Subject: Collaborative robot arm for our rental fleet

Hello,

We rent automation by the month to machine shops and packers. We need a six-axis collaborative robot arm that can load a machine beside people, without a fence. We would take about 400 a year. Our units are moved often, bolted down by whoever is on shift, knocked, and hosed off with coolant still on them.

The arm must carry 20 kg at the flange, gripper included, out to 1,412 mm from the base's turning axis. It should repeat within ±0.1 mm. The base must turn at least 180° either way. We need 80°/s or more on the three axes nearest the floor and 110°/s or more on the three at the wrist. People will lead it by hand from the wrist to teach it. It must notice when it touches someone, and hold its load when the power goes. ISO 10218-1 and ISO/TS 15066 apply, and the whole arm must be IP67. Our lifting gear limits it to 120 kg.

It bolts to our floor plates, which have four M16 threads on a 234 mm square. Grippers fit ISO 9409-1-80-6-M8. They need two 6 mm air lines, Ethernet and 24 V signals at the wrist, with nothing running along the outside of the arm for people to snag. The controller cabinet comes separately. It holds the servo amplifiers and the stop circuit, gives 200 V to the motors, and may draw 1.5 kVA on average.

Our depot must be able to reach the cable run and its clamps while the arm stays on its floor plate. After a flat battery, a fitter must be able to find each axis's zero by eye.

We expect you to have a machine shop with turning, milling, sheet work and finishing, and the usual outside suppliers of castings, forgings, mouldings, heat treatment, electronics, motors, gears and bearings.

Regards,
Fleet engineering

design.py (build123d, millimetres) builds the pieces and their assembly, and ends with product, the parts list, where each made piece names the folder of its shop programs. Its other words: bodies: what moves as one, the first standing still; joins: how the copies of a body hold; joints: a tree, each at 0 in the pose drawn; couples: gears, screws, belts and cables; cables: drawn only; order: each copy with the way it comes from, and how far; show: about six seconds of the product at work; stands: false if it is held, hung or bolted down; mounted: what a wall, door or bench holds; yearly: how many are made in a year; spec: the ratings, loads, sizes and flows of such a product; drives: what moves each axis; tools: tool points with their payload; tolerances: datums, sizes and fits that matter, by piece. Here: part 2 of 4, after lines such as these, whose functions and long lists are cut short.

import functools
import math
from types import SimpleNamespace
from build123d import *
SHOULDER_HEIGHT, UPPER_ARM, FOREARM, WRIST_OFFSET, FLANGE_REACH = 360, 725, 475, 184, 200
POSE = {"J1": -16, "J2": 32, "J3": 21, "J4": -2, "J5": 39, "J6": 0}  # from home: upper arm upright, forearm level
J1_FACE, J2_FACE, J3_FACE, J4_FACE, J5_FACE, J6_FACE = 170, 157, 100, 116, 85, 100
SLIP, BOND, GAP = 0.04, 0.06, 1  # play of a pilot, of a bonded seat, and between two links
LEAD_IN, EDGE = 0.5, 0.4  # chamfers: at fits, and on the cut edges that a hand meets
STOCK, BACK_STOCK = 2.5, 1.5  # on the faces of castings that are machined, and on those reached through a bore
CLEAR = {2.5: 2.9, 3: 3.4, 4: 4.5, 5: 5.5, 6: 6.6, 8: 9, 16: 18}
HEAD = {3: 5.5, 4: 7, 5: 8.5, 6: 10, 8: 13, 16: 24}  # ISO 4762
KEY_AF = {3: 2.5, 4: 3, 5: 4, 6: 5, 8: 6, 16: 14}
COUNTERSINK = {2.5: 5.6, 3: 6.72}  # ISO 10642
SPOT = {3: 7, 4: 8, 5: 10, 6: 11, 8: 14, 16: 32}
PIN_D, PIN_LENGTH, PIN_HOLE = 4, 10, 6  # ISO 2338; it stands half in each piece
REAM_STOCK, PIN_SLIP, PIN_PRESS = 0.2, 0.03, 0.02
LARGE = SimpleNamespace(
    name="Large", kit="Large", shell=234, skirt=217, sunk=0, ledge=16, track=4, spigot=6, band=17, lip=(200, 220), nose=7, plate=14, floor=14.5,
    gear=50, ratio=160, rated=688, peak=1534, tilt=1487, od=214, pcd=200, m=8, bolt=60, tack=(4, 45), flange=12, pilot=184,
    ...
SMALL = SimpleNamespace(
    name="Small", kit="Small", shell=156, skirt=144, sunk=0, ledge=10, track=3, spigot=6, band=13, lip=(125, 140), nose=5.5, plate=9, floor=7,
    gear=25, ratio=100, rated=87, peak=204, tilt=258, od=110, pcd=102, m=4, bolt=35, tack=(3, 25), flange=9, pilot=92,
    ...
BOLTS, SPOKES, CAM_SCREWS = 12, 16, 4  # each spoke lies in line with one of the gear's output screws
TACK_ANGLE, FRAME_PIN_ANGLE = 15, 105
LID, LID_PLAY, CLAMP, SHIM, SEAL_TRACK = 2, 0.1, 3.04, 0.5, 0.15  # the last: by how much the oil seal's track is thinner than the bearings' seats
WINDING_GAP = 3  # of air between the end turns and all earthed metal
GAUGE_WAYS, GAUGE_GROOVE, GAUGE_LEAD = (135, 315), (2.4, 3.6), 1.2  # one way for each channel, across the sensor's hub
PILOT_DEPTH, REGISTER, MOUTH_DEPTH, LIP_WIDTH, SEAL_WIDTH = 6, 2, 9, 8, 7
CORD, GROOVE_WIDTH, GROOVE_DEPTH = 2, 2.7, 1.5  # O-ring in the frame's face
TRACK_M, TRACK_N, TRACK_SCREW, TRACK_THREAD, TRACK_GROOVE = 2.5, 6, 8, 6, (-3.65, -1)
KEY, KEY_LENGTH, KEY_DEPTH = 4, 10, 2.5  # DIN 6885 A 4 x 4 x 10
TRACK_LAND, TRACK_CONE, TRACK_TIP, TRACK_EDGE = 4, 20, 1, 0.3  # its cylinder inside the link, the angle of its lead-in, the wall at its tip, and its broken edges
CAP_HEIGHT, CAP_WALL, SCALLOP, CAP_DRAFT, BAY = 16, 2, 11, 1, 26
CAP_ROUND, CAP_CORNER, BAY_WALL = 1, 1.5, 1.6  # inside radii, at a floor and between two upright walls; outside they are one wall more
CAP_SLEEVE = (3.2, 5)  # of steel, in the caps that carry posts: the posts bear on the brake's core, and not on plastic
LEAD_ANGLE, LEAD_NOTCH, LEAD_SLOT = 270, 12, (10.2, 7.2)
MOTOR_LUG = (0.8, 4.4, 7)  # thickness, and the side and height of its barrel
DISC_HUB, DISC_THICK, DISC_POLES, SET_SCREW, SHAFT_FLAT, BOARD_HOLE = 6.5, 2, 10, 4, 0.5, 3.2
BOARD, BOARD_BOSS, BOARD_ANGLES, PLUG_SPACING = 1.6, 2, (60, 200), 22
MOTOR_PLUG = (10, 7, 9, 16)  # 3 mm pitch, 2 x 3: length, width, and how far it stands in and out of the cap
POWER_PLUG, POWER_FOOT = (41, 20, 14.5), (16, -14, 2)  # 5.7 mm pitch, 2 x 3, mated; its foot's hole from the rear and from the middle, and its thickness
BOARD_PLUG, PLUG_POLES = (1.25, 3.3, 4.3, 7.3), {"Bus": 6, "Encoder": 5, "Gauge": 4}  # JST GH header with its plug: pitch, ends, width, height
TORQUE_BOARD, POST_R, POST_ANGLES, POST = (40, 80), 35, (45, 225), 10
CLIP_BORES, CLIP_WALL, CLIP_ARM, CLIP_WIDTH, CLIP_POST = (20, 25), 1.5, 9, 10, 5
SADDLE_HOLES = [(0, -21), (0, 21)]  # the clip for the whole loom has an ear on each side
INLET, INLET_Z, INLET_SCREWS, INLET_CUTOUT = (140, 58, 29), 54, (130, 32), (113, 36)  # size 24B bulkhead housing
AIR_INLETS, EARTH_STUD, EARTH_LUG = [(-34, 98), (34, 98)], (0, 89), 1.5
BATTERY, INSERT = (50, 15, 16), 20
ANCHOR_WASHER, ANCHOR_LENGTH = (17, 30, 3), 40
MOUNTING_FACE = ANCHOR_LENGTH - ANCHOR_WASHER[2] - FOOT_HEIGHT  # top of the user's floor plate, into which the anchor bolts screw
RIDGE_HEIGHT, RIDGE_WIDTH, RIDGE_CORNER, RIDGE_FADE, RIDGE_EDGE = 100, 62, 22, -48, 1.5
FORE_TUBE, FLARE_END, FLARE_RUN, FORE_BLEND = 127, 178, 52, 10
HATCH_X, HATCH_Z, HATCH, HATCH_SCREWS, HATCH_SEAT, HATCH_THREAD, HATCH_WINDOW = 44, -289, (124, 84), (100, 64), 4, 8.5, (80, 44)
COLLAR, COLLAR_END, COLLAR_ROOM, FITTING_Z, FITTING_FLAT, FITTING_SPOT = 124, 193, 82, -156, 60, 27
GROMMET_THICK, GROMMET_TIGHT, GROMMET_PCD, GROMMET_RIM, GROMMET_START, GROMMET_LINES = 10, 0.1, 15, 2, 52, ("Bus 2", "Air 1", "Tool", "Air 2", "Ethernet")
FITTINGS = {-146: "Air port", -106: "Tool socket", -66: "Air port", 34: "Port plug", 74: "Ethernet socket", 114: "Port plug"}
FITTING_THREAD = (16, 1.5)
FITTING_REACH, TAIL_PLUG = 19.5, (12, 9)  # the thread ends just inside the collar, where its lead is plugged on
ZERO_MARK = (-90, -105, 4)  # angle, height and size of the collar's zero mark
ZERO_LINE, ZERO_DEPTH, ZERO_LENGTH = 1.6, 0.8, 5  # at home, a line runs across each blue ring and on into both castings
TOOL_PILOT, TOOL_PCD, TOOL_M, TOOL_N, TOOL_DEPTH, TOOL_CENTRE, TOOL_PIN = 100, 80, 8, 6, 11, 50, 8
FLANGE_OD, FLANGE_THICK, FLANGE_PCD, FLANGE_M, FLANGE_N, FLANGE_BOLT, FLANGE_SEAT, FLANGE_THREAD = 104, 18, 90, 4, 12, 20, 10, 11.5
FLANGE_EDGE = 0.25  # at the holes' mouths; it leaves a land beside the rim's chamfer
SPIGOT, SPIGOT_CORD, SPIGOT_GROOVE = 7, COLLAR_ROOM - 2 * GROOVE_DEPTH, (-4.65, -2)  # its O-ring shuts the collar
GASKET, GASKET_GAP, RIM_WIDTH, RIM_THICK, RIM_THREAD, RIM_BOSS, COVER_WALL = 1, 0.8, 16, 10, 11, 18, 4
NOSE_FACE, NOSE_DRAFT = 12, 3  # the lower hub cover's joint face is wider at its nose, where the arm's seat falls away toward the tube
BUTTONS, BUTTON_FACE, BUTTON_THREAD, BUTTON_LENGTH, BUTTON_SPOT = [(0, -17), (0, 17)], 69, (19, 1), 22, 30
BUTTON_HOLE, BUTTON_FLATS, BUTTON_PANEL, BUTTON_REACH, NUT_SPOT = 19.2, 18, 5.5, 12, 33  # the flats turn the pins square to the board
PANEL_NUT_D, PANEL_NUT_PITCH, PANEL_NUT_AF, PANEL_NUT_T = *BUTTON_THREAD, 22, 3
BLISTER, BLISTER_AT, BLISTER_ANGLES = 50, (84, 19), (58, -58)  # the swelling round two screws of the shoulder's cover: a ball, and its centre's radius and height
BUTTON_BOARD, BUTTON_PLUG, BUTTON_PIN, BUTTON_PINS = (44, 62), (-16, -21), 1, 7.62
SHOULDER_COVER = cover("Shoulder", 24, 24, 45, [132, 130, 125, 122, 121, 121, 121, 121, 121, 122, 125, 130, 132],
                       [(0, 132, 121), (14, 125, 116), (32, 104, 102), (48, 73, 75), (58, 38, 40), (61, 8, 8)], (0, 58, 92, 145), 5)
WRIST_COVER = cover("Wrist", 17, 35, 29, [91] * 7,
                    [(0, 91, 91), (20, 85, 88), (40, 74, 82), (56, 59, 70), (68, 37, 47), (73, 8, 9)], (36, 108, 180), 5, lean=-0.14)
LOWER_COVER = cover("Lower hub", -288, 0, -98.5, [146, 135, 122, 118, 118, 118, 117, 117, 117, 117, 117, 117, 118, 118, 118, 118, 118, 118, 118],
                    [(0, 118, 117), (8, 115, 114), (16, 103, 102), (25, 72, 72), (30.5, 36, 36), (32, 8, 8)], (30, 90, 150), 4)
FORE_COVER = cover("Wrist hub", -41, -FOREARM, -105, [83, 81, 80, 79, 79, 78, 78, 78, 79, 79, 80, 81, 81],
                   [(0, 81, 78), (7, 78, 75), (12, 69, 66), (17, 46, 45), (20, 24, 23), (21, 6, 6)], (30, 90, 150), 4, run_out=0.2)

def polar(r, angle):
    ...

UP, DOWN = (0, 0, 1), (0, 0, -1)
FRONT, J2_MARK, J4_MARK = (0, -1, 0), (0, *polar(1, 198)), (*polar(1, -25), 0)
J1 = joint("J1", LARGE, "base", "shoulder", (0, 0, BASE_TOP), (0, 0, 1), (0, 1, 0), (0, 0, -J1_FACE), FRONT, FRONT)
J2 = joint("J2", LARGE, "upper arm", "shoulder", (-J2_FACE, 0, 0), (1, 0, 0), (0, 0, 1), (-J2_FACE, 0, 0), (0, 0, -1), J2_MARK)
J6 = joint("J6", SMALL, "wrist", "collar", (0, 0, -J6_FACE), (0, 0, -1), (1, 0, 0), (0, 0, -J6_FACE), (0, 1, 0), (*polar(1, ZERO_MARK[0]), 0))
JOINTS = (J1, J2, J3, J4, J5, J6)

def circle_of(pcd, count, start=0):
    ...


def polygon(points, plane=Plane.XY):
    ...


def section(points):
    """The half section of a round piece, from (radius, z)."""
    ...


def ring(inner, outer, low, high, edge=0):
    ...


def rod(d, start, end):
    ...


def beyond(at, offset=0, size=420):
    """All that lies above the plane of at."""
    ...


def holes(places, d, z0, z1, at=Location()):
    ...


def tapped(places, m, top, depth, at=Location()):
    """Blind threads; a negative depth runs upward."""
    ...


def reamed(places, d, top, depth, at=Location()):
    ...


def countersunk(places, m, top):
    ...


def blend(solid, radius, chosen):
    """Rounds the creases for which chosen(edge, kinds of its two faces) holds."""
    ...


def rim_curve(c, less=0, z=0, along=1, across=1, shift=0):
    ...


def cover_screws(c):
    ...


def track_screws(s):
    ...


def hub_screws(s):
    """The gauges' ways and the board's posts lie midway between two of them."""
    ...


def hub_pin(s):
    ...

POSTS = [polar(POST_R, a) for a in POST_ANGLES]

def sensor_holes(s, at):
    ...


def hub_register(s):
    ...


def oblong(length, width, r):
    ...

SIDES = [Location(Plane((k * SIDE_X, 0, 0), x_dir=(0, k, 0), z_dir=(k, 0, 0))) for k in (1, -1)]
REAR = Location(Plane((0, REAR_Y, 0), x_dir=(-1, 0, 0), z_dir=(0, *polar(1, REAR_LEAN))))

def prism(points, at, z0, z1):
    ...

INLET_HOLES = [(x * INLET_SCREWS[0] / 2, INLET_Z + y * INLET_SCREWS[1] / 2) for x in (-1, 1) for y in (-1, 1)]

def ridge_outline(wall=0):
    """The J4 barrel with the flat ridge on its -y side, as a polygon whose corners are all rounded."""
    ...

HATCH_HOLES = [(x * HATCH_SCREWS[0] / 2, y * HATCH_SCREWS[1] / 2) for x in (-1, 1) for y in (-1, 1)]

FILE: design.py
# ================================================================ covers
def dome(c, wall=0):
    """A cover's outside or, with a wall, its inside; it starts STOCK below the joint face."""
    (_, a0, b0), (h1, a1, b1) = c.rows[:2]
    slope = min((a0 - a1) / h1, 0.08), min((b0 - b1) / h1, 0.08)
    guide = Edge.make_spline([(a0 + STOCK * slope[0], b0 + STOCK * slope[1], -STOCK), *[(a, b, h) for h, a, b in c.rows[1:]]])
    rows = []
    for k in range(15):
        p, t = guide @ (k / 14), guide % (k / 14)
        inward = lambda run: wall * t.Z / math.hypot(run, t.Z) + wall * 0.6 * (1 - k / 14) ** 4
        lower = wall * abs(t.X + t.Y) / math.hypot(t.X + t.Y, 2 * t.Z)
        if k == 0 or p.Z - lower > rows[-1][0] + 0.05:
            rows.append((p.Z - lower if k else p.Z - c.run_out * bool(wall), p.X - inward(t.X), p.Y - inward(t.Y), c.lean * max(p.Z, 0) ** 1.5 / 10))
    return Solid.make_loft([rim_curve(c, 0, h, a / a0, b / b0, shift) for h, a, b, shift in rows])


def cover_skin(c):
    with BuildPart() as skin:
        add(dome(c))
        if c is SHOULDER_COVER:
            with Locations(*[Location((*polar(BLISTER_AT[0], angle), BLISTER_AT[1]), angle + 180) for angle in BLISTER_ANGLES]):
                Sphere(BLISTER / 2, arc_size1=0, align=(Align.CENTER, Align.CENTER, Align.MIN))
    return skin.part


def nose_pad(c):
    """It widens the joint face inward, from one screw's boss round the nose to the next."""
    height, half_width, slope = c.rows[-1][0], cover_screws(c)[0][1], math.tan(math.radians(NOSE_DRAFT))
    with BuildPart() as pad:
        Box(c.radii[0], 2 * half_width, height, align=(Align.MIN, Align.CENTER, Align.CENTER))
        loft([Face(rim_curve(c, NOSE_FACE + z * slope, z)) for z in (-height, height)], ruled=True, mode=Mode.SUBTRACT)
    return pad.part


def cover_room(c):
    with BuildPart() as room:
        add(dome(c, COVER_WALL))
        if c is LOWER_COVER:
            add(nose_pad(c), mode=Mode.SUBTRACT)
        with Locations(*[Location((x, y, -5), angle) for (x, y), angle in zip(cover_screws(c), c.angles)]):
            Cone(c.scoop / 2 + 4, c.scoop / 2 + 6.5, 80, align=(Align.CENTER, Align.CENTER, Align.MIN), mode=Mode.SUBTRACT)
        if c is WRIST_COVER:
            with Locations((BUTTONS[0][0], 0, BUTTON_FACE - 7)):
                Cone(33, 36, 20, align=(Align.CENTER, Align.CENTER, Align.MIN), mode=Mode.SUBTRACT)
    return room.part


def double_d(d, flats):
    with BuildSketch() as hole:
        Circle(d / 2)
        Rectangle(flats, d, mode=Mode.INTERSECT)
    return hole.sketch


def make_cover(c):
    with BuildPart() as lid:
        add(cover_skin(c))
        add(cover_room(c), mode=Mode.SUBTRACT)
        add(beyond(Rot(180, 0, 0)), mode=Mode.SUBTRACT)
        holes(cover_screws(c), CLEAR[c.m], -1, c.seat + 1)
        if c.notch:  # the large screws' seats open outward
            with BuildSketch(Plane.XY.offset(c.seat)):
                with Locations(*[Location(p, angle) * Pos(c.notch / 2, 0) for p, angle in zip(cover_screws(c), c.angles)]):
                    SlotCenterToCenter(c.notch, c.scoop)
            extrude(amount=90, mode=Mode.SUBTRACT)
        else:
            holes(cover_screws(c), c.scoop, c.seat, 90)
        if c is WRIST_COVER:
            with BuildSketch(Plane.XY.offset(BUTTON_FACE)):
                with Locations(*BUTTONS):
                    add(double_d(BUTTON_HOLE, BUTTON_FLATS))
            extrude(amount=-BUTTON_REACH, mode=Mode.SUBTRACT)
            holes(BUTTONS, BUTTON_SPOT, BUTTON_FACE, 90)
            holes(BUTTONS, NUT_SPOT, BUTTON_FACE - BUTTON_REACH, BUTTON_FACE - BUTTON_PANEL)
    return lid.part


def make_cover_gasket(c):
    with BuildPart() as gasket:
        extrude(Face(rim_curve(c, 0.5), [rim_curve(c, RIM_WIDTH)]), GASKET, dir=(0, 0, 1))
        holes(cover_screws(c), CLEAR[c.m], 0, GASKET)
    return gasket.part


def hatch_body(length, width, low, draft, d):
    """A block on the hatch's face, rounded off by the forearm's tube."""
    axis = -HATCH_X - GASKET_GAP
    with BuildPart() as body:
        with BuildSketch(Plane.XY.offset(low)):
            RectangleRounded(length, width, 10)
        extrude(amount=25, taper=draft)
        add(rod(d, (-length, 0, axis), (length, 0, axis)).rotate(Axis((0, 0, axis), (1, 0, 0)), 180), mode=Mode.INTERSECT)
    return body.part


def hatch_skin():
    return hatch_body(*HATCH, -STOCK, 1.2, FORE_TUBE)


def hatch_room():
    return hatch_body(HATCH[0] - 14, HATCH_WINDOW[1] + 4, -STOCK - 1, 3, FORE_TUBE - 2 * COVER_WALL)


def make_forearm_cover():
    with BuildPart() as lid:
        add(hatch_skin())
        add(hatch_room(), mode=Mode.SUBTRACT)
        add(beyond(Rot(180, 0, 0)), mode=Mode.SUBTRACT)
        holes(HATCH_HOLES, CLEAR[4], -1, HATCH_SEAT + 1)
        holes(HATCH_HOLES, FORE_COVER.scoop, HATCH_SEAT, 30)
    return lid.part


def make_forearm_gasket():
    with BuildPart() as gasket:
        extrude(polygon(oblong(HATCH[0] - 1, HATCH[1] - 1, 10)), GASKET)
        extrude(polygon(oblong(*HATCH_WINDOW, 12)), GASKET, mode=Mode.SUBTRACT)
        holes(HATCH_HOLES, CLEAR[4], 0, GASKET)
    return gasket.part


# ================================================================ rings at the joints' gaps
def band_section(s):
    return ring(s.band_seat, s.shell, 0, s.band, LEAD_IN)


def band_line(s, at):
    add(prism(oblong(2 * ZERO_DEPTH, ZERO_LINE, 0), at * Pos(s.shell / 2, 0), 0, s.band), mode=Mode.SUBTRACT)


RIDGE_MARK = Location(Plane((0, 0, 0), x_dir=J4_MARK, z_dir=(0, 0, 1)))


def make_band(s):
    with BuildPart() as band:
        revolve(section(band_section(s)), Axis.Z)
        band_line(s, Location())
    return band.part


def make_ridge_band():
    with BuildPart() as band:
        extrude(polygon(ridge_outline()), SMALL.band)
        chamfer(band.faces().sort_by(Axis.Z)[-1].edges(), LEAD_IN)
        fillet(band.faces().sort_by(Axis.Z)[0].edges(), RIDGE_EDGE)
        r = SMALL.band_seat / 2
        revolve(section([(0, 0), (r, 0), (r, SMALL.band - LEAD_IN), (r + LEAD_IN, SMALL.band), (0, SMALL.band)]), Axis.Z, mode=Mode.SUBTRACT)
        band_line(SMALL, RIDGE_MARK)
    return band.part


def track_section(s, outside=None):
    """The ring on which a joint's lip seal runs; z = 0 is the housing's face. Without an outside, it is sunk in the housing. Its long cone opens the lip."""
    spigot, collar, tip = (s.mouth - (2 * BOND if s.track_screwed else BOND)) / 2, s.lip[0] / 2, (s.lip[0] - s.nose) / 2
    land, inner = (s.track if outside else 0) + GAP + TRACK_LAND, tip - TRACK_TIP
    top = land + round((collar - tip) / math.tan(math.radians(TRACK_CONE)), 1)
    nose = [(collar, land), (tip, top), (inner, top, TRACK_EDGE)]
    if outside is None:
        return [(spigot - 3, -MOUTH_DEPTH, LEAD_IN), (spigot, -MOUTH_DEPTH, LEAD_IN), (spigot, 0, LEAD_IN), (collar, 0), *nose, (inner, -3, LEAD_IN), (spigot - 3, -3)]
    return [(spigot - 3, -s.spigot, LEAD_IN), (spigot, -s.spigot, LEAD_IN), (spigot, 0), (outside / 2, 0, TRACK_EDGE), (outside / 2, s.track, TRACK_EDGE), (collar, s.track), *nose,
            (inner, 0, LEAD_IN), (spigot - 3, 0)]


def track_cord(s):
    return round(s.mouth - 2 * GROOVE_DEPTH)


def make_track(s, outside=None):
    with BuildPart() as track:
        revolve(section(track_section(s, outside)), Axis.Z)
        if s.track_screwed:
            revolve(section(ring(track_cord(s), s.mouth, *TRACK_GROOVE)), Axis.Z, mode=Mode.SUBTRACT)
            countersunk(track_screws(s), TRACK_M, s.track)
    return track.part


# ================================================================ collar, in the J6 actuator's coordinates, and tool flange, from its own back face
def collar_z(z):
    return SMALL.depth - J6_FACE - z


FITTING_PLACES = {a: J6.in_link.inverse() * Location(Plane((*polar(FITTING_FLAT, a), FITTING_Z), x_dir=(0, 0, 1), z_dir=(*polar(1, a), 0))) for a in FITTINGS}
ZERO_AT = J6.in_link.inverse() * Location(Plane((*polar(SMALL.shell / 2, ZERO_MARK[0]), ZERO_MARK[1]), x_dir=(0, 0, 1), z_dir=(*polar(1, ZERO_MARK[0]), 0)))
FLANGE_BACK = collar_z(-FLANGE_REACH + FLANGE_THICK)
FLANGE_SCREWS, FLANGE_PIN = circle_of(FLANGE_PCD, FLANGE_N, 180 / FLANGE_N), polar(FLANGE_PCD / 2, 180)


def collar_section():
    s = SMALL
    face, end, seal, room, seat = s.depth + GAP, collar_z(-COLLAR_END), s.lip[1] / 2, COLLAR_ROOM / 2, FLANGE_OD / 2
    return [(seal, face, LEAD_IN), (s.shell / 2, face, LEAD_IN), (s.shell / 2, collar_z(-116), -22), (COLLAR / 2, collar_z(-134), -12), (COLLAR / 2, collar_z(-184), -16), (seat + 2.5, end),
            (seat, end, LEAD_IN), (seat, FLANGE_BACK), (room, FLANGE_BACK, 1), (room, s.plate_top), *hub_register(s)[::-1],
            (s.sensor / 2 + 4, s.hub_top - REGISTER, -3), (seal - 3, face + LIP_WIDTH + 1), (seal - 3, face + LIP_WIDTH), (seal, face + LIP_WIDTH)]


def make_collar():
    with BuildPart() as collar:
        revolve(section(collar_section()), Axis.Z)
        sensor_holes(SMALL, Location())
        tapped(FLANGE_SCREWS, FLANGE_M, FLANGE_BACK, FLANGE_THREAD)
        reamed([FLANGE_PIN], PIN_D - PIN_PRESS, FLANGE_BACK, PIN_HOLE)
        for at in FITTING_PLACES.values():
            holes([(0, 0)], FITTING_SPOT, 0, 5, at)
            holes([(0, 0)], FITTING_THREAD[0], 1, -22, at)
        holes([(0, 0)], ZERO_MARK[2], 1, -3, ZERO_AT)
    return collar.part


def flange_section():
    r, spigot, sunk = (FLANGE_OD - SLIP) / 2, COLLAR_ROOM / 2 - 0.05, FLANGE_THICK - FLANGE_REACH + COLLAR_END
    return [(0, 9), (33, 9, -2), (33, 0, LEAD_IN), (36.5, 0), (36.5, -SPIGOT, LEAD_IN), (spigot, -SPIGOT, LEAD_IN), (spigot, 0), (r, 0, LEAD_IN), (r, sunk, LEAD_IN),
            (TOOL_PILOT / 2, sunk), (TOOL_PILOT / 2, FLANGE_THICK, LEAD_IN), (TOOL_CENTRE / 2, FLANGE_THICK, LEAD_IN), (TOOL_CENTRE / 2, FLANGE_THICK - 6), (0, FLANGE_THICK - 6)]


TOOL_HOLES, TOOL_PIN_PLACE = circle_of(TOOL_PCD, TOOL_N, 30), polar(TOOL_PCD / 2, 0)


def make_tool_flange():
    with BuildPart() as flange:
        revolve(section(flange_section()), Axis.Z)
        revolve(section(ring(SPIGOT_CORD, COLLAR_ROOM, *SPIGOT_GROOVE)), Axis.Z, mode=Mode.SUBTRACT)
        tapped(TOOL_HOLES, TOOL_M, FLANGE_THICK, TOOL_DEPTH)
        reamed([TOOL_PIN_PLACE], TOOL_PIN, FLANGE_THICK, 8)
        holes(FLANGE_SCREWS, CLEAR[FLANGE_M], 0, FLANGE_THICK)
        holes(FLANGE_SCREWS, SPOT[FLANGE_M], FLANGE_SEAT, FLANGE_THICK)
        reamed([FLANGE_PIN], PIN_D + PIN_SLIP, 0, -PIN_HOLE)
        chamfer([edge for edge in flange.faces().sort_by(Axis.Z)[-1].edges() if edge.radius < TOOL_M], FLANGE_EDGE)
    return flange.part


# ================================================================ the actuators' own pieces
def groove_section(bore, top):
    return ring(bore - 0.5, bore - 0.5 + 2 * GROOVE_WIDTH, top - GROOVE_DEPTH, top + 1)


def frame_section(s):
    """Each bearing's outer ring stands on a shoulder, so that the pair holds the shaft both ways."""
    stator, seat, seal, lip, width = (s.stator + BOND) / 2, s.bearing[0] / 2, s.oil_seal[0] / 2, s.journal / 2 + 1.5, s.bearing[1]
    pilot = (s.pilot - s.play) / 2
    return [(stator, s.rim, LEAD_IN), (s.barrel / 2, s.rim, LEAD_IN), (s.barrel / 2, -PILOT_DEPTH), (pilot, -PILOT_DEPTH, LEAD_IN), (pilot, 0),
            (s.od / 2, 0, LEAD_IN), (s.od / 2, s.flange, LEAD_IN), (s.split / 2, s.flange), (s.split / 2, s.flange + 1, 0.3), (s.boss / 2, s.flange + 1),
            (s.boss / 2, s.boss_top, LEAD_IN), (seat, s.boss_top, LEAD_IN), (seat, s.boss_top - width), (seal, s.boss_top - width, LEAD_IN), (seal, s.seal_seat),
            (lip, s.seal_seat), (lip, s.seal_seat - 1), (seal, s.seal_seat - 1), (seal, s.web + width), (seat, s.web + width), (seat, s.web, LEAD_IN),
            (s.stator / 2 - 1, s.web), (s.stator / 2 - 1, s.stack_top), (stator, s.stack_top)]


def tack_places(s):
    return circle_of(s.pcd, 2, TACK_ANGLE)


def brake_places(s, turn=0):
    return [polar(s.brake_pcd / 2, a + turn) for a in s.brake_angles]


def earth_place(s):
    return polar(s.earth_r, LEAD_ANGLE + s.rear_turn)


def make_frame(s):
    with BuildPart() as frame:
        revolve(section(frame_section(s)), Axis.Z)
        revolve(section(groove_section(s.cords[0], s.flange)), Axis.Z, mode=Mode.SUBTRACT)
        holes(circle_of(s.pcd, BOLTS), CLEAR[s.m], 0, s.flange)
        holes(tack_places(s), s.tack[0], 0, s.flange)
        holes([polar(s.pcd / 2, FRAME_PIN_ANGLE)], PIN_D - PIN_PRESS, 0, s.flange)
        tapped(brake_places(s, s.rear_turn), s.brake_m, s.rim, -2 * s.brake_m - 1.5)
        tapped([earth_place(s)], 3, s.rim, -6.5)
    return frame.part


def shaft_section(s):
    bore, seat, shoulder = s.bore / 2, (s.rotor - BOND) / 2, s.journal / 2 + 2
    tail, hub = (s.tail - s.play) / 2, (s.tail - 2 - s.play) / 2
    return [(bore, s.shaft_tail, LEAD_IN), (hub, s.shaft_tail, LEAD_IN), (hub, s.disc_z), (tail, s.disc_z, 0.3), (tail, s.stack_end - 1), (seat, s.stack_end - 1, LEAD_IN),
            (seat, s.stack_top), (s.rotor / 2 + 2, s.stack_top), (s.rotor / 2 + 2, s.stack_top + 3), (shoulder, s.stack_top + 3), (shoulder, s.web),
            (s.journal / 2, s.web), (s.journal / 2, s.shaft_end, LEAD_IN), (bore, s.shaft_end, LEAD_IN)]


def key_plane(s):
    return Plane((s.tail / 2 - KEY_DEPTH, 0, s.key_z), x_dir=(0, 0, 1), z_dir=(1, 0, 0))


def cam_places(s):
    return circle_of(s.cam_pcd, CAM_SCREWS, 45)


def cam_thread(s):
    return s.cam_screw[1] - (s.cam_seat - s.shaft_end) + 1.5


def seal_track(s):
    """The length between the two bearings, over which the rear one slides without touching."""
    return s.web + s.bearing[1], s.boss_top - s.bearing[1]


def shaft_flat(s):
    return (s.tail - 2 - s.play) / 2 - SHAFT_FLAT


def make_shaft(s):
    with BuildPart() as shaft:
        revolve(section(shaft_section(s)), Axis.Z)
        revolve(section(ring(s.journal - SEAL_TRACK, s.journal + 1, *seal_track(s))), Axis.Z, mode=Mode.SUBTRACT)
        add(prism(oblong(2, s.tail, 0), Pos(shaft_flat(s) + 1, 0), s.shaft_tail, s.disc_z - 0.5), mode=Mode.SUBTRACT)
        with BuildSketch(key_plane(s)):
            SlotOverall(KEY_LENGTH, KEY)
        extrude(amount=KEY, mode=Mode.SUBTRACT)
        tapped(cam_places(s), s.cam_screw[0], s.shaft_end, cam_thread(s))
    return shaft.part


def output_screws(s):
    return circle_of(s.spline_pcd, SPOKES, 180 / SPOKES)


def lid_section(s):
    """It shuts the gear's grease in under the open sensor. Its sleeve is the tube seal's track, and has a long cone to open the lip."""
    bore, sleeve, rim, tip = s.tube / 2 + 0.3, s.sleeve / 2, (s.spline - LID_PLAY) / 2, s.cam_top - SEAL_WIDTH + 0.5
    return [(bore, tip), (sleeve - 1.25, tip), (sleeve, tip + 3.5), (sleeve, s.spline_top), (rim, s.spline_top), (rim, s.lid_top), (bore, s.lid_top, LEAD_IN)]


def make_gear_lid(s):
    with BuildPart() as lid:
        revolve(section(lid_section(s)), Axis.Z)
        holes(output_screws(s), CLEAR[s.m], s.spline_top, s.lid_top)
    return lid.part


def sensor_section(s):
    tube, register, relief, low = (s.tube + BOND) / 2, (s.spline + SLIP) / 2, s.window[1] + 0.5, s.spline_top - REGISTER
    hub = (s.hub - s.play) / 2
    return [(tube, s.spoke_foot, LEAD_IN), (relief, s.spoke_foot), (relief, s.lid_top), (register, s.lid_top), (register, low, LEAD_IN),
            (s.sensor / 2, low, LEAD_IN), (s.sensor / 2, s.ring_top, LEAD_IN), (hub, s.ring_top), (hub, s.hub_top, LEAD_IN),
            (s.way / 2, s.hub_top, -2.5), (s.way / 2, s.tube_top), (tube, s.tube_top)]


def sensor_window(s):
    """The opening between the two spokes that lie either side of x."""
    with BuildSketch() as opening:
        Circle(s.window[1])
        Circle(s.window[0], mode=Mode.SUBTRACT)
        with Locations((s.spoke / 2 / math.sin(math.pi / SPOKES), 0)):
            Polygon((0, 0), polar(s.sensor, -180 / SPOKES), polar(s.sensor, 180 / SPOKES), align=None, mode=Mode.INTERSECT)
        fillet(opening.vertices(), s.root)
    return opening.face()


def make_torque_sensor(s):
    with BuildPart() as sensor:
        revolve(section(sensor_section(s)), Axis.Z)
        with BuildSketch(Plane.XY.offset(s.lid_top)):
            with PolarLocations(0, SPOKES):
                add(sensor_window(s))
        extrude(amount=s.ring, mode=Mode.SUBTRACT)
        add([prism(oblong(s.hub / 2, GAUGE_GROOVE[0], 0), Rot(0, 0, a) * Pos(s.hub / 4 + 1, 0), s.hub_top - GAUGE_GROOVE[1], s.hub_top) for a in GAUGE_WAYS], mode=Mode.SUBTRACT)
        holes(output_screws(s), CLEAR[s.m], s.lid_top, s.ring_top)
        tapped(hub_screws(s), s.hub_m, s.hub_top, s.hub_thread)
        reamed([hub_pin(s)], PIN_D - PIN_PRESS, s.hub_top, PIN_HOLE)
    return sensor.part


def gauge_places(s, channel):
    """Half bridges on the flanks of four spokes a quarter turn apart, at half height: their sum reads torque, and no tilt, side force or ovalling."""
    side = 1 - 2 * channel
    flank = Location(Plane((sum(s.window) / 2, side * s.spoke / 2, (s.spoke_foot + s.ring_top) / 2), x_dir=(side, 0, 0), z_dir=(0, side, 0)))
    return [Rot(0, 0, GAUGE_WAYS[channel] - side * (180 / SPOKES + 90 * k)) * flank for k in range(4)]


def clamp_ring(s):
    return s.port - 2 * GROMMET_RIM * (s is SMALL), s.back_face - 0.5


def make_clamp_ring(s):
    """It spreads the pull of the sensor's screws over the casting."""
    with BuildPart() as clamp:
        revolve(section(ring(*clamp_ring(s), 0, CLAMP)), Axis.Z)
        holes(hub_screws(s), CLEAR[s.hub_m], 0, CLAMP)
        if s.posts_on_ring:
            holes(POSTS, 3, 0, CLAMP)
    return clamp.part


def tube_section(s):
    return ring(s.way, s.tube, s.tube_end, s.tube_top, 0.3)


def revolved(points):
    with BuildPart() as piece:
        revolve(section(points), Axis.Z)
    return piece.part


def make_cable_tube(s):
    return revolved(tube_section(s))


def scallops(r, width, angles):
    """Notches that open outward from round ends at radius r."""
    return [Rot(0, 0, a) * polygon([(r - width / 2, -width / 2, -width / 2), (r + 15, -width / 2), (r + 15, width / 2), (r - width / 2, width / 2, -width / 2)]) for a in angles]


def cap_places(s):
    return [polar(s.cap_r, a) for a in s.cap_angles]


def plug_bay(s, wall=0):
    """The notch in which fingers reach the encoder's plug; it ends just above the board."""
    half, back = BAY / 2 + wall, s.plug_r - 4 - wall
    return polygon([(back, -half, -4 - wall), (s.barrel, -half), (s.barrel, half), (back, half, -4 - wall)], Plane.XY.rotated((0, 0, s.plug_angle)))

BAY_FLOOR = Plane.XY.offset(-BOARD_BOSS - BOARD - 0.5)


def upright(edge):
    return abs((edge % 0.5).Z) > 0.9


def cap_outside(s):
    """The cap stands on z = 0 and rises toward -z. Its round mouth stands still, and keeps the harness off the end of the turning tube."""
    lean, mouth = CAP_HEIGHT * math.tan(math.radians(CAP_DRAFT)), s.way / 2 - 0.5
    with BuildPart() as body:
        revolve(section([(0, 0), (s.barrel / 2, 0), (s.barrel / 2 - lean, -CAP_HEIGHT), (0, -CAP_HEIGHT)]), Axis.Z)
        with BuildSketch(Plane.XY.offset(-CAP_WALL)):
            add(scallops(s.cap_r, SCALLOP, s.cap_angles))
        extrude(amount=-CAP_HEIGHT, taper=-CAP_DRAFT, mode=Mode.SUBTRACT)
        with BuildSketch(BAY_FLOOR):
            add(plug_bay(s))
        extrude(amount=-CAP_HEIGHT, taper=-CAP_DRAFT, mode=Mode.SUBTRACT)
        add(blend(body.part.solid(), CAP_CORNER + CAP_WALL, lambda edge, kinds: upright(edge)), mode=Mode.REPLACE)
        fillet(body.faces().sort_by(Axis.Z)[0].edges(), CAP_ROUND + CAP_WALL)
        floors = body.edges().filter_by_position(Axis.Z, -CAP_WALL - 0.01, -CAP_WALL + 0.01)
        fillet([edge for edge in floors if math.hypot(*tuple(edge @ 0.5)[:2]) < s.barrel / 2 - 0.1], CAP_ROUND)
        holes([(0, 0)], 2 * mouth, -CAP_HEIGHT, CAP_WALL - CAP_HEIGHT)
        fillet(body.faces().sort_by(Axis.Z)[0].inner_wires()[0].edges(), CAP_WALL - 0.2)
    return body.part


def cap_room(s):
    """Its inside, and the slot for the motor's leads, which the mould's core makes."""
    depth, slope = CAP_HEIGHT - CAP_WALL, math.tan(math.radians(CAP_DRAFT))
    with BuildPart() as room:
        revolve(section([(0, 0), (s.barrel / 2 - CAP_WALL, 0), (s.barrel / 2 - CAP_WALL - depth * slope, -depth), (0, -depth)]), Axis.Z)
        with BuildSketch():
            add(scallops(s.cap_r, SCALLOP + 2 * CAP_WALL, s.cap_angles))
        extrude(amount=-CAP_HEIGHT, taper=-CAP_DRAFT, mode=Mode.SUBTRACT)
        with BuildSketch(BAY_FLOOR):
            add(plug_bay(s, BAY_WALL))
        extrude(amount=-CAP_HEIGHT, taper=-CAP_DRAFT, mode=Mode.SUBTRACT)
        add(blend(room.part.solid(), CAP_CORNER, lambda edge, kinds: upright(edge)), mode=Mode.REPLACE)
        fillet(room.faces().sort_by(Axis.Z)[0].edges(), CAP_ROUND)
        with BuildSketch(Plane.XY.offset(-depth)):
            with Locations(Location(polar(s.leads, LEAD_ANGLE), LEAD_ANGLE + 90)):
                Rectangle(*LEAD_SLOT)
        extrude(amount=-CAP_WALL)
    return room.part


def make_encoder_cap(s):
    with BuildPart() as cap:
        add(cap_outside(s))
        add(cap_room(s), mode=Mode.SUBTRACT)
        holes(cap_places(s), s.cap_hole, 0, -CAP_WALL)
    return cap.part


def encoder_board_face(s):
    """Seen from its parts' side, so that its y is the actuator's -y."""
    with BuildSketch() as board:
        Circle(s.barrel / 2 - 3.5)
        Circle(s.tail / 2 + 3, mode=Mode.SUBTRACT)
        add(scallops(s.cap_r, SCALLOP + 2 * CAP_WALL + 2, [-a for a in s.cap_angles]) + scallops(s.leads + 1, LEAD_NOTCH, [-LEAD_ANGLE]), mode=Mode.SUBTRACT)
        with Locations(*[polar(s.plug_r, -a) for a in BOARD_ANGLES]):
            Circle(BOARD_HOLE / 2, mode=Mode.SUBTRACT)
    return board.face()


def torque_board_face():
    with BuildSketch() as board:
        Circle(TORQUE_BOARD[1] / 2)
        Circle(TORQUE_BOARD[0] / 2, mode=Mode.SUBTRACT)
        with Locations(*POSTS):
            Circle(BOARD_HOLE / 2, mode=Mode.SUBTRACT)
    return board.face()


def button_pins():
    return [(0, y + k * BUTTON_PINS / 2) for _, y in BUTTONS for k in (-1, 1)]


def button_board_face():
    with BuildSketch() as board:
        RectangleRounded(*BUTTON_BOARD, 4)
    return board.face()


def make_board(face, pins=()):
    with BuildPart() as board:
        extrude(face, BOARD, dir=(0, 0, 1))
        if pins:
            holes(pins, BUTTON_PIN + 0.3, 0, BOARD)
    return board.part


# ================================================================ bought: gear, motor, bearings, brake, code disc
CUP_WALL, RUNNING = 0.9, 0.1


def drilled_ring(s, points):
    with BuildPart() as piece:
        revolve(section(points), Axis.Z)
        holes(circle_of(s.pcd, BOLTS), CLEAR[s.m], s.flange, s.race_top)
        holes(tack_places(s), CLEAR[s.tack[0]], s.flange, s.race_top)
    return piece.part


def make_flexspline(s):
    top, inner, register = s.flange + s.hat, s.cup / 2 - CUP_WALL, (s.split + SLIP) / 2
    return drilled_ring(s, [(inner, top - 1), (register, top - 1), (register, s.flange), (s.od / 2, s.flange), (s.od / 2, top), (s.cup / 2, top), (s.cup / 2, s.cam_top), (inner, s.cam_top)])


def raceway(s, r):
    middle, half = s.race_top - s.race / 2, s.race / 8
    return [(r, middle - half), (r + half, middle), (r, middle + half)]


def make_output_bearing(s):
    low = s.flange + s.hat
    return drilled_ring(s, [(s.od / 2, low), (s.od / 2, s.race_top, LEAD_IN), (s.split / 2, s.race_top), *raceway(s, s.split / 2)[::-1], (s.split / 2, low)])


def make_circular_spline(s):
    low, r, teeth = s.flange + s.hat + 1, (s.split - RUNNING) / 2, (s.cup + RUNNING) / 2
    with BuildPart() as spline:
        revolve(section([(teeth + 2.5, low), (r, low), *raceway(s, r), (r, s.race_top), (s.spline / 2, s.race_top), (s.spline / 2, s.spline_top, LEAD_IN),
                         (teeth, s.spline_top), (teeth, s.spline_top - s.teeth), (teeth + 2.5, s.spline_top - s.teeth - 2.5)]), Axis.Z)
        revolve(section(groove_section(s.cords[1], s.spline_top)), Axis.Z, mode=Mode.SUBTRACT)
        holes(output_screws(s), s.m, s.spline_top, s.spline_top - s.ring_bolt + s.ring - 2)
    return spline.part


def make_wave_generator(s):
    r, seat, nose = s.cup / 2 - CUP_WALL - RUNNING / 2, (s.journal + SLIP / 2) / 2, s.journal / 2 + 2
    with BuildPart() as cam:
        revolve(section([(seat, s.boss_top + SHIM), (nose, s.boss_top + SHIM), (nose, s.cam_back), (r, s.cam_back, 1), (r, s.cam_top, 1), (s.cam_seal / 2, s.cam_top, LEAD_IN),
                         (s.cam_seal / 2, s.cam_top - SEAL_WIDTH), (s.cam_seal / 2 - 0.5, s.cam_top - SEAL_WIDTH), (s.cam_seal / 2 - 0.5, s.cam_seat),
                         (s.bore / 2, s.cam_seat), (s.bore / 2, s.shaft_end), (seat, s.shaft_end)]), Axis.Z)
        holes(cam_places(s), CLEAR[s.cam_screw[0]], s.shaft_end, s.cam_seat)
    return cam.part


def winding_radii(s):
    return s.air_gap / 2 + 2, s.stator / 2 - 1 - WINDING_GAP


def winding_slots(s):
    inner, outer = winding_radii(s)
    with BuildSketch(Plane.XY.offset(s.stack_end)) as slots:
        with PolarLocations((inner + outer) / 2, 12):
            Rectangle(outer - inner - 1, s.air_gap / 8)
    return slots.sketch


def make_stator_stack(s):
    with BuildPart() as stack:
        revolve(section(ring(s.air_gap + 0.4, s.stator, s.stack_end, s.stack_top)), Axis.Z)
        extrude(winding_slots(s), s.stack, mode=Mode.SUBTRACT)
    return stack.part


def make_windings(s):
    inner, outer = winding_radii(s)
    with BuildPart() as windings:
        extrude(winding_slots(s), s.stack)
        for face, end in ((s.stack_top, s.stack_top + s.overhang), (s.stack_end, s.stack_end - s.overhang)):
            revolve(section([(inner, face), (outer, face), (outer, end, 1), (inner, end, 1)]), Axis.Z)
    return windings.part


def make_rotor(s):
    return revolved(ring(s.rotor, s.air_gap - 0.4, s.stack_end, s.stack_top))


def make_bearing_ring(s, outer, sealed=False):
    """The balls are drawn as a bead on the inner ring, and the two seals as part of the outer one."""
    od, width = s.bearing
    pitch, ball, land = (od + s.journal) / 4, (od - s.journal) / 8, (od - s.journal) / 20
    with BuildPart() as race:
        revolve(section(ring(2 * (pitch + land), od, 0, width, 0.3) if outer else ring(s.journal, 2 * (pitch - land), 0, width, 0.3)), Axis.Z)
        with Locations((0, 0, width / 2)):
            Torus(pitch, ball + 0.03 * outer, mode=Mode.SUBTRACT if outer else Mode.ADD)
        if sealed:
            for z in (0.3, width - 0.8):
                revolve(section(ring(2 * (pitch - land + RUNNING), od - 2, z, z + 0.5)), Axis.Z)
    return race.part


def make_shim(s):
    return revolved(ring(s.journal + 0.1, s.journal + 4, 0, SHIM))


def make_lip_seal(shaft, od, width):
    r, back = shaft / 2, min(1.5, width / 3)
    return revolved([(r + 0.6, 0), (od / 2, 0, 0.3), (od / 2, width, 0.3), (od / 2 - 1.2, width), (od / 2 - 1.2, back), (r + 1.5, back), (r + 1.5, width - 0.5),
                     (r + 0.5, width - 0.5), (r - 0.25, width - 1.5)])


def make_o_ring(bore):
    with BuildPart() as cord:
        Torus((bore + CORD) / 2, CORD / 2)
    return cord.part


def brake_rings(s):
    """Diameters of the lining's hub, the field core's bore, the coil's inside and the armature."""
    return s.tail + 10, s.tail + 12, s.tail + 16, 2 * s.leads - 8


def make_field_core(s):
    _, bore, coil, plate = brake_rings(s)
    with BuildPart() as core:
        revolve(section([(bore / 2, s.brake_back), (s.barrel / 2, s.brake_back, LEAD_IN), (s.barrel / 2, s.rim), (s.stator / 2, s.rim), (s.stator / 2, s.rim + 2, LEAD_IN),
                         (s.stator / 2 - 1.2, s.rim + 2), (s.stator / 2 - 1.2, s.rim + 1), (bore / 2, s.rim + 1), (bore / 2, s.rim - 2), (plate / 2, s.rim - 2), (plate / 2, s.brake_back + 3), (coil / 2, s.brake_back + 3),
                         (coil / 2, s.rim - 7.8), (bore / 2, s.rim - 7.8)]), Axis.Z)
        add([rod(6, (*p, s.board_z), (*p, s.brake_back)) for p in board_places(s)])
        add(prism([(plate / 2 - 1, -LEAD_NOTCH / 2), (s.earth_r + 3, -LEAD_NOTCH / 2, -2), (s.earth_r + 3, LEAD_NOTCH / 2, -2), (plate / 2 - 1, LEAD_NOTCH / 2)],
                  Rot(0, 0, LEAD_ANGLE), s.brake_back, s.rim + 2), mode=Mode.SUBTRACT)
        holes(brake_places(s), CLEAR[s.brake_m], s.brake_seat, s.rim + 2)
        holes(brake_places(s), SPOT[s.brake_m] + 1, s.brake_back, s.brake_seat)
        holes(cap_places(s), 3, s.brake_back, s.brake_back + 6)
        holes(board_places(s), 3, s.board_z, s.board_z + 6)
    return core.part


def board_places(s):
    return [polar(s.plug_r, a) for a in BOARD_ANGLES]


def make_brake_coil(s):
    return revolved(ring(*brake_rings(s)[2:], s.brake_back + 3, s.rim - 8))


def make_armature(s):
    _, bore, _, plate = brake_rings(s)
    return revolved(ring(bore, plate - 2 * RUNNING, s.rim - 7.7, s.rim - 4.7))


def make_lining(s):
    hub, _, _, plate = brake_rings(s)
    with BuildPart() as lining:
        revolve(section([(s.tail / 2, s.rim - 11, LEAD_IN), (hub / 2, s.rim - 11), (hub / 2, s.rim - 4.6), (plate / 2 - 1, s.rim - 4.6), (plate / 2 - 1, s.rim - 2.1),
                         (hub / 2, s.rim - 2.1), (hub / 2, s.rim), (s.tail / 2, s.rim, LEAD_IN)]), Axis.Z)
        with BuildSketch(key_plane(s)):
            Rectangle(12, KEY + 0.03)
        extrude(amount=KEY + 0.3, mode=Mode.SUBTRACT)
    return lining.part


def set_screw_at(s):
    return Location(Plane((shaft_flat(s) + SET_SCREW, 0, s.disc_z - 4), z_dir=(1, 0, 0)))


def make_code_disc(s):
    bore, hub = s.tail / 2 - 1, s.tail / 2 + 4
    with BuildPart() as disc:
        revolve(section([(bore, s.shaft_tail), (hub, s.shaft_tail, 0.3), (hub, s.disc_z - DISC_THICK), (s.disc / 2, s.disc_z - DISC_THICK), (s.disc / 2, s.disc_z), (bore, s.disc_z)]), Axis.Z)
        holes([(0, 0)], 3, 2, -SET_SCREW - 1, set_screw_at(s))
    return disc.part


# ================================================================ bought: fasteners
def hexagon(across, z0, z1, mode=Mode.ADD):
    extrude(polygon([polar(across / math.sqrt(3), 30 + 60 * k) for k in range(6)], Plane.XY.offset(z0)), z1 - z0, dir=(0, 0, 1), mode=mode)


def shank(m, length):
    return [(0, -length), (m / 2, -length, m / 10)]


def make_screw(m, length):
    with BuildPart() as screw:
        revolve(section([*shank(m, length), (m / 2, 0), (HEAD[m] / 2, 0), (HEAD[m] / 2, m, m / 10), (0, m)]), Axis.Z)
        hexagon(KEY_AF[m], m / 2, m, Mode.SUBTRACT)
    return screw.part


def make_countersunk_screw(m, length):
    with BuildPart() as screw:
        revolve(section([*shank(m, length), (m / 2, (m - COUNTERSINK[m]) / 2), (COUNTERSINK[m] / 2, 0), (0, 0)]), Axis.Z)
        hexagon(m - 1, -0.4 * m, 0, Mode.SUBTRACT)
    return screw.part


def make_set_screw():
    with BuildPart() as screw:
        revolve(section([*shank(3, SET_SCREW), (1.5, 0), (0, 0)]), Axis.Z)
        hexagon(1.5, -1.5, 0, Mode.SUBTRACT)
    return screw.part


def make_anchor_washer():
    return revolved(ring(*ANCHOR_WASHER[:2], 0, ANCHOR_WASHER[2]))


def make_dowel():
    return revolved([(0, 0), (PIN_D / 2, 0, 0.3), (PIN_D / 2, PIN_LENGTH, 0.3), (0, PIN_LENGTH)])


def make_key():
    with BuildPart() as key:
        with BuildSketch():
            SlotOverall(KEY_LENGTH, KEY)
        extrude(amount=KEY)
    return key.part


def standoff_depth(length):
    return min(6, length - 1)


def make_standoff(length):
    with BuildPart() as post:
        hexagon(5.5, 0, length)
        add(rod(3, (0, 0, -6), (0, 0, 0)))
        holes([(0, 0)], 3, length - standoff_depth(length), length)
    return post.part


def make_clip(bore):
    """The screw is at the origin; the harness runs along x, on the -y side."""
    r, reach = bore / 2, bore / 2 + CLIP_ARM
    with BuildPart() as clip:
        with BuildSketch(Plane.YZ):
            with Locations((-reach, r + CLIP_WALL)):
                Circle(r + CLIP_WALL)
            with Locations((-reach, 0)):
                Rectangle(reach + 4, 2 * CLIP_WALL, align=Align.MIN)
            with Locations((-reach, r + CLIP_WALL)):
                Circle(r, mode=Mode.SUBTRACT)
        extrude(amount=CLIP_WIDTH / 2, both=True)
        holes([(0, 0)], CLEAR[3], 0, 2 * CLIP_WALL)
    return clip.part


def make_saddle_clip(bore):
    """The harness runs along x, between the two screws."""
    r, span = bore / 2, 2 * SADDLE_HOLES[1][1]
    with BuildPart() as clip:
        with BuildSketch(Plane.YZ):
            with Locations((0, r + CLIP_WALL)):
                Circle(r + CLIP_WALL)
            Rectangle(span + 8, 2 * CLIP_WALL, align=(Align.CENTER, Align.MIN))
            with Locations((0, r + CLIP_WALL)):
                Circle(r, mode=Mode.SUBTRACT)
        extrude(amount=CLIP_WIDTH / 2, both=True)
        holes(SADDLE_HOLES, CLEAR[3], 0, 2 * CLIP_WALL)
    return clip.part


def make_cap_sleeve():
    return revolved(ring(*CAP_SLEEVE, 0, CAP_WALL))


GROMMET_HOLES = dict(zip(GROMMET_LINES, circle_of(GROMMET_PCD, len(GROMMET_LINES), GROMMET_START)))


def gauge_way(s):
    """The radius at which the gauges' leads pass through a link's port."""
    return min(clamp_ring(s)[0], TORQUE_BOARD[0]) / 2 - 1.5


def make_collar_grommet():
    """Each hole is slit to the rim, so that lines with their plugs on can be laid in; the slits lie shut, and are left out"""
    with BuildPart() as grommet:
        r = (SMALL.port + GROMMET_TIGHT) / 2
        revolve(section([(0, 0), (r, 0, LEAD_IN), (r, GROMMET_THICK, LEAD_IN), (0, GROMMET_THICK)]), Axis.Z)
        for name, place in GROMMET_HOLES.items():
            holes([place], LANES[name][0], 0, GROMMET_THICK)
        holes([polar(gauge_way(SMALL), angle) for angle in GAUGE_WAYS], GAUGE_LEAD + 0.3, 0, GROMMET_THICK)
    return grommet.part


# ================================================================ bought: electric and air fittings
def gauge_size(s):
    """Its two grids lie at the two ends of the spoke's straight part, which bend opposite ways."""
    return (10, 4, 0.2) if s is LARGE else (3.5, 3, 0.2) if s is SMALL else (6.5, 3, 0.2)


def make_gauge(s):
    with BuildPart() as gauge:
        Box(*gauge_size(s), align=(Align.CENTER, Align.CENTER, Align.MIN))
    return gauge.part


def make_board_connector(poles):
    pitch, ends, width, height = BOARD_PLUG
    with BuildPart() as plug:
        Box(poles * pitch + ends, width, 4, align=(Align.CENTER, Align.CENTER, Align.MIN))
        Box(poles * pitch + ends - 2, width - 0.6, height, align=(Align.CENTER, Align.CENTER, Align.MIN))
    return plug.part


def make_motor_connector():
    """A panel socket with its two barbed ears, and the plug with its latch; z = 0 is the cap's face."""
    length, width, inside, outside = MOTOR_PLUG
    with BuildPart() as connector:
        extrude(polygon(oblong(length, width, 0), Plane.XY.offset(-inside)), inside + outside)
        extrude(polygon(oblong(length + 6, width, 0)), 1.5)
        extrude(polygon([(length / 2, -CAP_WALL - 3), (length / 2 + 0.6, -CAP_WALL), (-length / 2 - 0.6, -CAP_WALL), (-length / 2, -CAP_WALL - 3)], Plane.XZ), 2, both=True)
        add(prism(oblong(3.4, 2, 0), Pos(0, -width / 2 - 1), 5, outside))
    return connector.part


def make_power_connector():
    """A socket on a steel foot, with the plug in it and the latch on top; the foot's screw is at the origin, and the cable leaves toward x."""
    (length, width, height), (rear, middle, foot) = POWER_PLUG, POWER_FOOT
    with BuildPart() as connector:
        add(prism(oblong(24, width, 1), Pos(12 - rear, middle), 0, height))
        add(prism(oblong(length, width - 2, 1), Pos(length / 2 - rear, middle), 1, height - 1))
        add(prism(oblong(16, 5, 0), Pos(24 - rear, middle), height - 1, height + 2))
        add(prism(oblong(9, 10, 1), Location(), 0, foot))
        holes([(0, 0)], CLEAR[3], 0, foot)
    return connector.part


def make_fitting(thread, reach, across, barrel, height, bore, depth, plugged=False):
    """A connector or air fitting: thread below z = 0, then a hexagon and a barrel with its mouth."""
    with BuildPart() as fitting:
        hexagon(across, 0, 5)
        revolve(section([*shank(thread, reach), (thread / 2, 0), (barrel / 2, 0), (barrel / 2, height, LEAD_IN), (0, height)]), Axis.Z)
        holes([(0, 0)], bore, height - depth, height)
        if plugged:
            add(rod(TAIL_PLUG[0], (0, 0, -reach), (0, 0, -reach - TAIL_PLUG[1])))
    return fitting.part


def make_button(d, crown):
    """A sealed push button with two pins for the board."""
    top = ([(d / 2, 7), (d / 2, crown, 7.1 - crown)] if crown > 5 else
           [(d / 2, 0), (d / 2, crown, LEAD_IN), (d / 2 - 3, crown), (d / 2 - 3, crown - 0.6), (d / 2 - 3.6, crown - 0.6), (d / 2 - 3.6, crown)])
    neck = [(11, 0), (11, 7)] if crown > 5 else []
    with BuildPart() as button:
        revolve(section([(0, -BUTTON_LENGTH), (8, -BUTTON_LENGTH), (8, -BUTTON_REACH), (BUTTON_THREAD[0] / 2, -BUTTON_REACH, LEAD_IN), (BUTTON_THREAD[0] / 2, 0), *neck, *top, (0, crown)]), Axis.Z)
        add([prism(oblong(2, d, 0), Pos(k * (BUTTON_FLATS / 2 + 0.95), 0), -BUTTON_REACH, 0) for k in (-1, 1)], mode=Mode.SUBTRACT)
        add([rod(BUTTON_PIN, (0, k * BUTTON_PINS / 2, -BUTTON_LENGTH), (0, k * BUTTON_PINS / 2, -BUTTON_LENGTH - BOARD - 1.5)) for k in (-1, 1)])
    return button.part


def make_panel_nut_nut():
    r, c = PANEL_NUT_D / 2, 0.2 * PANEL_NUT_PITCH  # thread drawn at its major diameter, with a small lead-in
    rise = 0.052 * PANEL_NUT_AF  # the corners are turned off at 30 degrees on the outer face
    with BuildPart() as nut:
        with BuildSketch(Plane.XZ):
            with BuildLine():
                Polyline((r + c, 0), (0.58 * PANEL_NUT_AF, 0), (0.58 * PANEL_NUT_AF, PANEL_NUT_T - rise), (0.49 * PANEL_NUT_AF, PANEL_NUT_T), (r + c, PANEL_NUT_T), (r, PANEL_NUT_T - c), (r, c), close=True)
            make_face()
        revolve(axis=Axis.Z)
        with BuildSketch():
            RegularPolygon(PANEL_NUT_AF / 2, 6, major_radius=False)
        extrude(amount=PANEL_NUT_T, mode=Mode.INTERSECT)
    return nut.part


def make_base_connector():
    """Bulkhead housing with its locking lever and insert; z = 0 is the plate's face."""
    (length, width, height), side = INLET, INLET[0] / 2 - 9.5
    with BuildPart() as inlet:
        extrude(polygon(oblong(length, width - 14, 5)), 4)
        extrude(polygon(oblong(2 * side - 1, 43, 5)), height)
        extrude(polygon(oblong(INLET_CUTOUT[0] - 1, INLET_CUTOUT[1] - 1, 3)), -INSERT)
        extrude(polygon(oblong(*INLET_CUTOUT, 3), Plane.XY.offset(height)), -10, mode=Mode.SUBTRACT)
        for x in (-side, side):
            add(prism([(x - 0.7, -4), (x + 0.7, -4), (x + 0.7, width / 2), (x - 0.7, width / 2)], Location(), 14, 22))
        add(rod(6, (-side, width / 2 - 3.5, 18), (side, width / 2 - 3.5, 18)))
        holes([(x, y - INLET_Z) for x, y in INLET_HOLES], CLEAR[4], 0, 4)
    return inlet.part


def make_battery():
    with BuildPart() as pack:
        extrude(polygon(oblong(*BATTERY[:2], 2)), -BATTERY[2])
    return pack.part


def make_motor_earth_lug():
    thickness, side, height = MOTOR_LUG
    with BuildPart() as lug:
        revolve(section(ring(3.2, HEAD[3], 0, thickness)), Axis.Z)
        add(prism([(-1, 2), (1, 2), (1, side), (-1, side)], Location(), 0, thickness))
        add(rod(2.4, (0, side, 0), (0, side, height)))
    return lug.part


def make_earth_lug():
    with BuildPart() as lug:
        revolve(section(ring(CLEAR[4], 8, 0, EARTH_LUG)), Axis.Z)
        add(prism([(3, -2), (9, -2), (9, 2), (3, 2)], Location(), 0, EARTH_LUG))
        add(rod(4, (8, 0, 2), (15, 0, 2)))
    return lug.part


# ================================================================ where each copy stands, and the order of assembly
FRAMES = {"base": Pos(0, 0, MOUNTING_FACE)}
FRAMES["shoulder"] = FRAMES["base"] * Location((0, 0, SHOULDER_HEIGHT), (0, 0, POSE["J1"]))
FRAMES["upper arm"] = FRAMES["shoulder"] * Rot(POSE["J2"], 0, 0)
FRAMES["elbow"] = FRAMES["upper arm"] * Location((0, 0, UPPER_ARM), (POSE["J3"] - 90, 0, 0))
FRAMES["forearm"] = FRAMES["elbow"] * Rot(0, 0, POSE["J4"])
FRAMES["wrist"] = FRAMES["forearm"] * Location((WRIST_OFFSET, 0, -FOREARM), (POSE["J5"], 0, 0))
FRAMES["collar"] = FRAMES["wrist"] * Rot(0, 0, POSE["J6"])
LINKS = list(FRAMES)
SIDE_FACES, REAR_FACE = [FRAMES["base"] * side for side in SIDES], FRAMES["base"] * REAR
for j in JOINTS:
    j.rotor = f"{j.name} rotor"
    j.at = FRAMES[j.host] * j.in_host
    j.rear = j.at * Rot(0, 0, j.size.rear_turn)
    j.out = FRAMES[j.link] * j.in_link
    j.posts = j.size.plate_top + (CLAMP if j.size.posts_on_ring else BACK_STOCK * (j.size is not SMALL))  # on the clamp ring, or on the cast or turned face beside it
    j.board = j.posts + POST + BOARD

PLACES, BODIES, JOINS, CLIPS = {}, {name: [] for name in LINKS}, [], {}
FLIP = Rot(180, 0, 0)
LOCKED = ", thread lock"  # on screws that turn with a motor or hold the harness or the tool flange, and to seal those that pass through the connector plate
STRONG = ", class 12.9"  # on the screws whose friction carries a joint's torque


def point(at, *p):
    return (at * Pos(*p)).position


def way(at, v):
    return point(at, *v) - at.position


def listed(v):
    return [round(x, 6) for x in v]


def put(name, body, at):
    PLACES.setdefault(name, []).append(at)
    BODIES.setdefault(body, []).append(f"{name}-{len(PLACES[name])}")
    return BODIES[body][-1]


def pattern(name, body, at, places, z, turn=Location()):
    return [put(name, body, at * Pos(x, y, z) * turn) for x, y in places]


def screws(m, length, body, at, places, z, turn=Location(), lock=""):
    return pattern(f"Screw M{m}x{length}{lock}", body, at, places, z, turn)


def step(copies, at=None, source=UP, travel=0):
    copies = [copies] if isinstance(copies, str) else copies
    return {"put": copies} if at is None else {"put": copies, "from": listed(way(at, source)), "travel": travel}


def group(name, steps, at, source, travel):
    return [{"group": name, "steps": steps}, step("@" + name, at, source, travel)]


def joined(copy, other, how):
    JOINS.append([copy, other, how])
    return copy


def connectors(board, body, at, **kinds):
    return [step(board), step([joined(put(f"{kind} connector", body, p), board, "solder") for kind, places in kinds.items() for p in places], at, UP, 10)]


def on_circle(at, r, angle, z):
    return at * Location((*polar(r, angle), z), angle + 90)


SHORT_POST, LONG_POST = 15, 30


def clip_post(j):
    return SHORT_POST if j is J2 else LONG_POST


def clip(bore, body, at, length=8):
    """The clip that anchors the harness in a link, and its screws."""
    saddle = bore == CLIP_BORES[1]
    CLIPS[body] = point(at, 0, 0 if saddle else -bore / 2 - CLIP_ARM, bore / 2 + CLIP_WALL)
    return [put(f"Harness clip {bore}", body, at), screws(3, length, body, at, SADDLE_HOLES if saddle else [(0, 0)], 2 * CLIP_WALL, lock=LOCKED)]


def cap_clip(j):
    """It stands on two posts, which take the place of two screws of the encoder cap."""
    at = j.at * Pos(polar(j.size.cap_r, j.size.rear_turn)[0], 0, j.size.brake_back - CAP_WALL - clip_post(j)) * FLIP
    return [step(part, at, UP, 12) for part in clip(CLIP_BORES[1], j.host, at)]


def capped(j):
    """The cap goes on over the motor's leads, whose contacts then latch into the connector."""
    s, at, rear, seat = j.size, j.at, j.rear, j.size.brake_back - CAP_WALL
    cap, places = put(f"{s.kit} encoder cap", j.host, rear * Pos(0, 0, s.brake_back)), cap_places(s)
    if s.kit == "Small":
        j.socket = on_circle(rear, s.leads, LEAD_ANGLE, s.cap_back) * FLIP
        steps = group(f"{j.name} cap", [step(cap), step(joined(put("Motor connector", j.host, j.socket), cap, "snap"), at, DOWN, 15)], at, DOWN, 30)
        return steps + [step(screws(3, 6, j.host, rear, places, seat, FLIP), at, DOWN, 30)]
    j.socket = rear * Location((*places[2], seat - SHORT_POST), -s.rear_turn) * FLIP
    sleeves = [joined(sleeve, cap, "press") for sleeve in pattern("Cap sleeve", j.host, rear, places, seat)]
    steps = group(f"{j.name} cap", [step(cap), step(sleeves, at, UP, 5)], at, DOWN, 30)
    steps += [step(screws(3, 6, j.host, rear, places[s is LARGE:2], seat, FLIP), at, DOWN, 30),
              step(pattern(f"Standoff {SHORT_POST}", j.host, rear, places[2:3], seat, FLIP), at, DOWN, 30)]
    if s is LARGE:
        steps.append(step(pattern(f"Standoff {clip_post(j)}", j.host, rear, [places[0], places[3]], seat, FLIP), at, DOWN, 30))
    steps += [step(put("Power connector", j.host, j.socket), at, DOWN, 20), step(screws(3, 6, j.host, j.socket, [(0, 0)], POWER_FOOT[2], lock=LOCKED), at, DOWN, 25)]
    return steps + (cap_clip(j) if j is J1 else [])


KIT = ("bearing", "sealed bearing", "shim", "oil seal", "tube seal", "stator", "rotor", "brake", "code disc", "encoder")
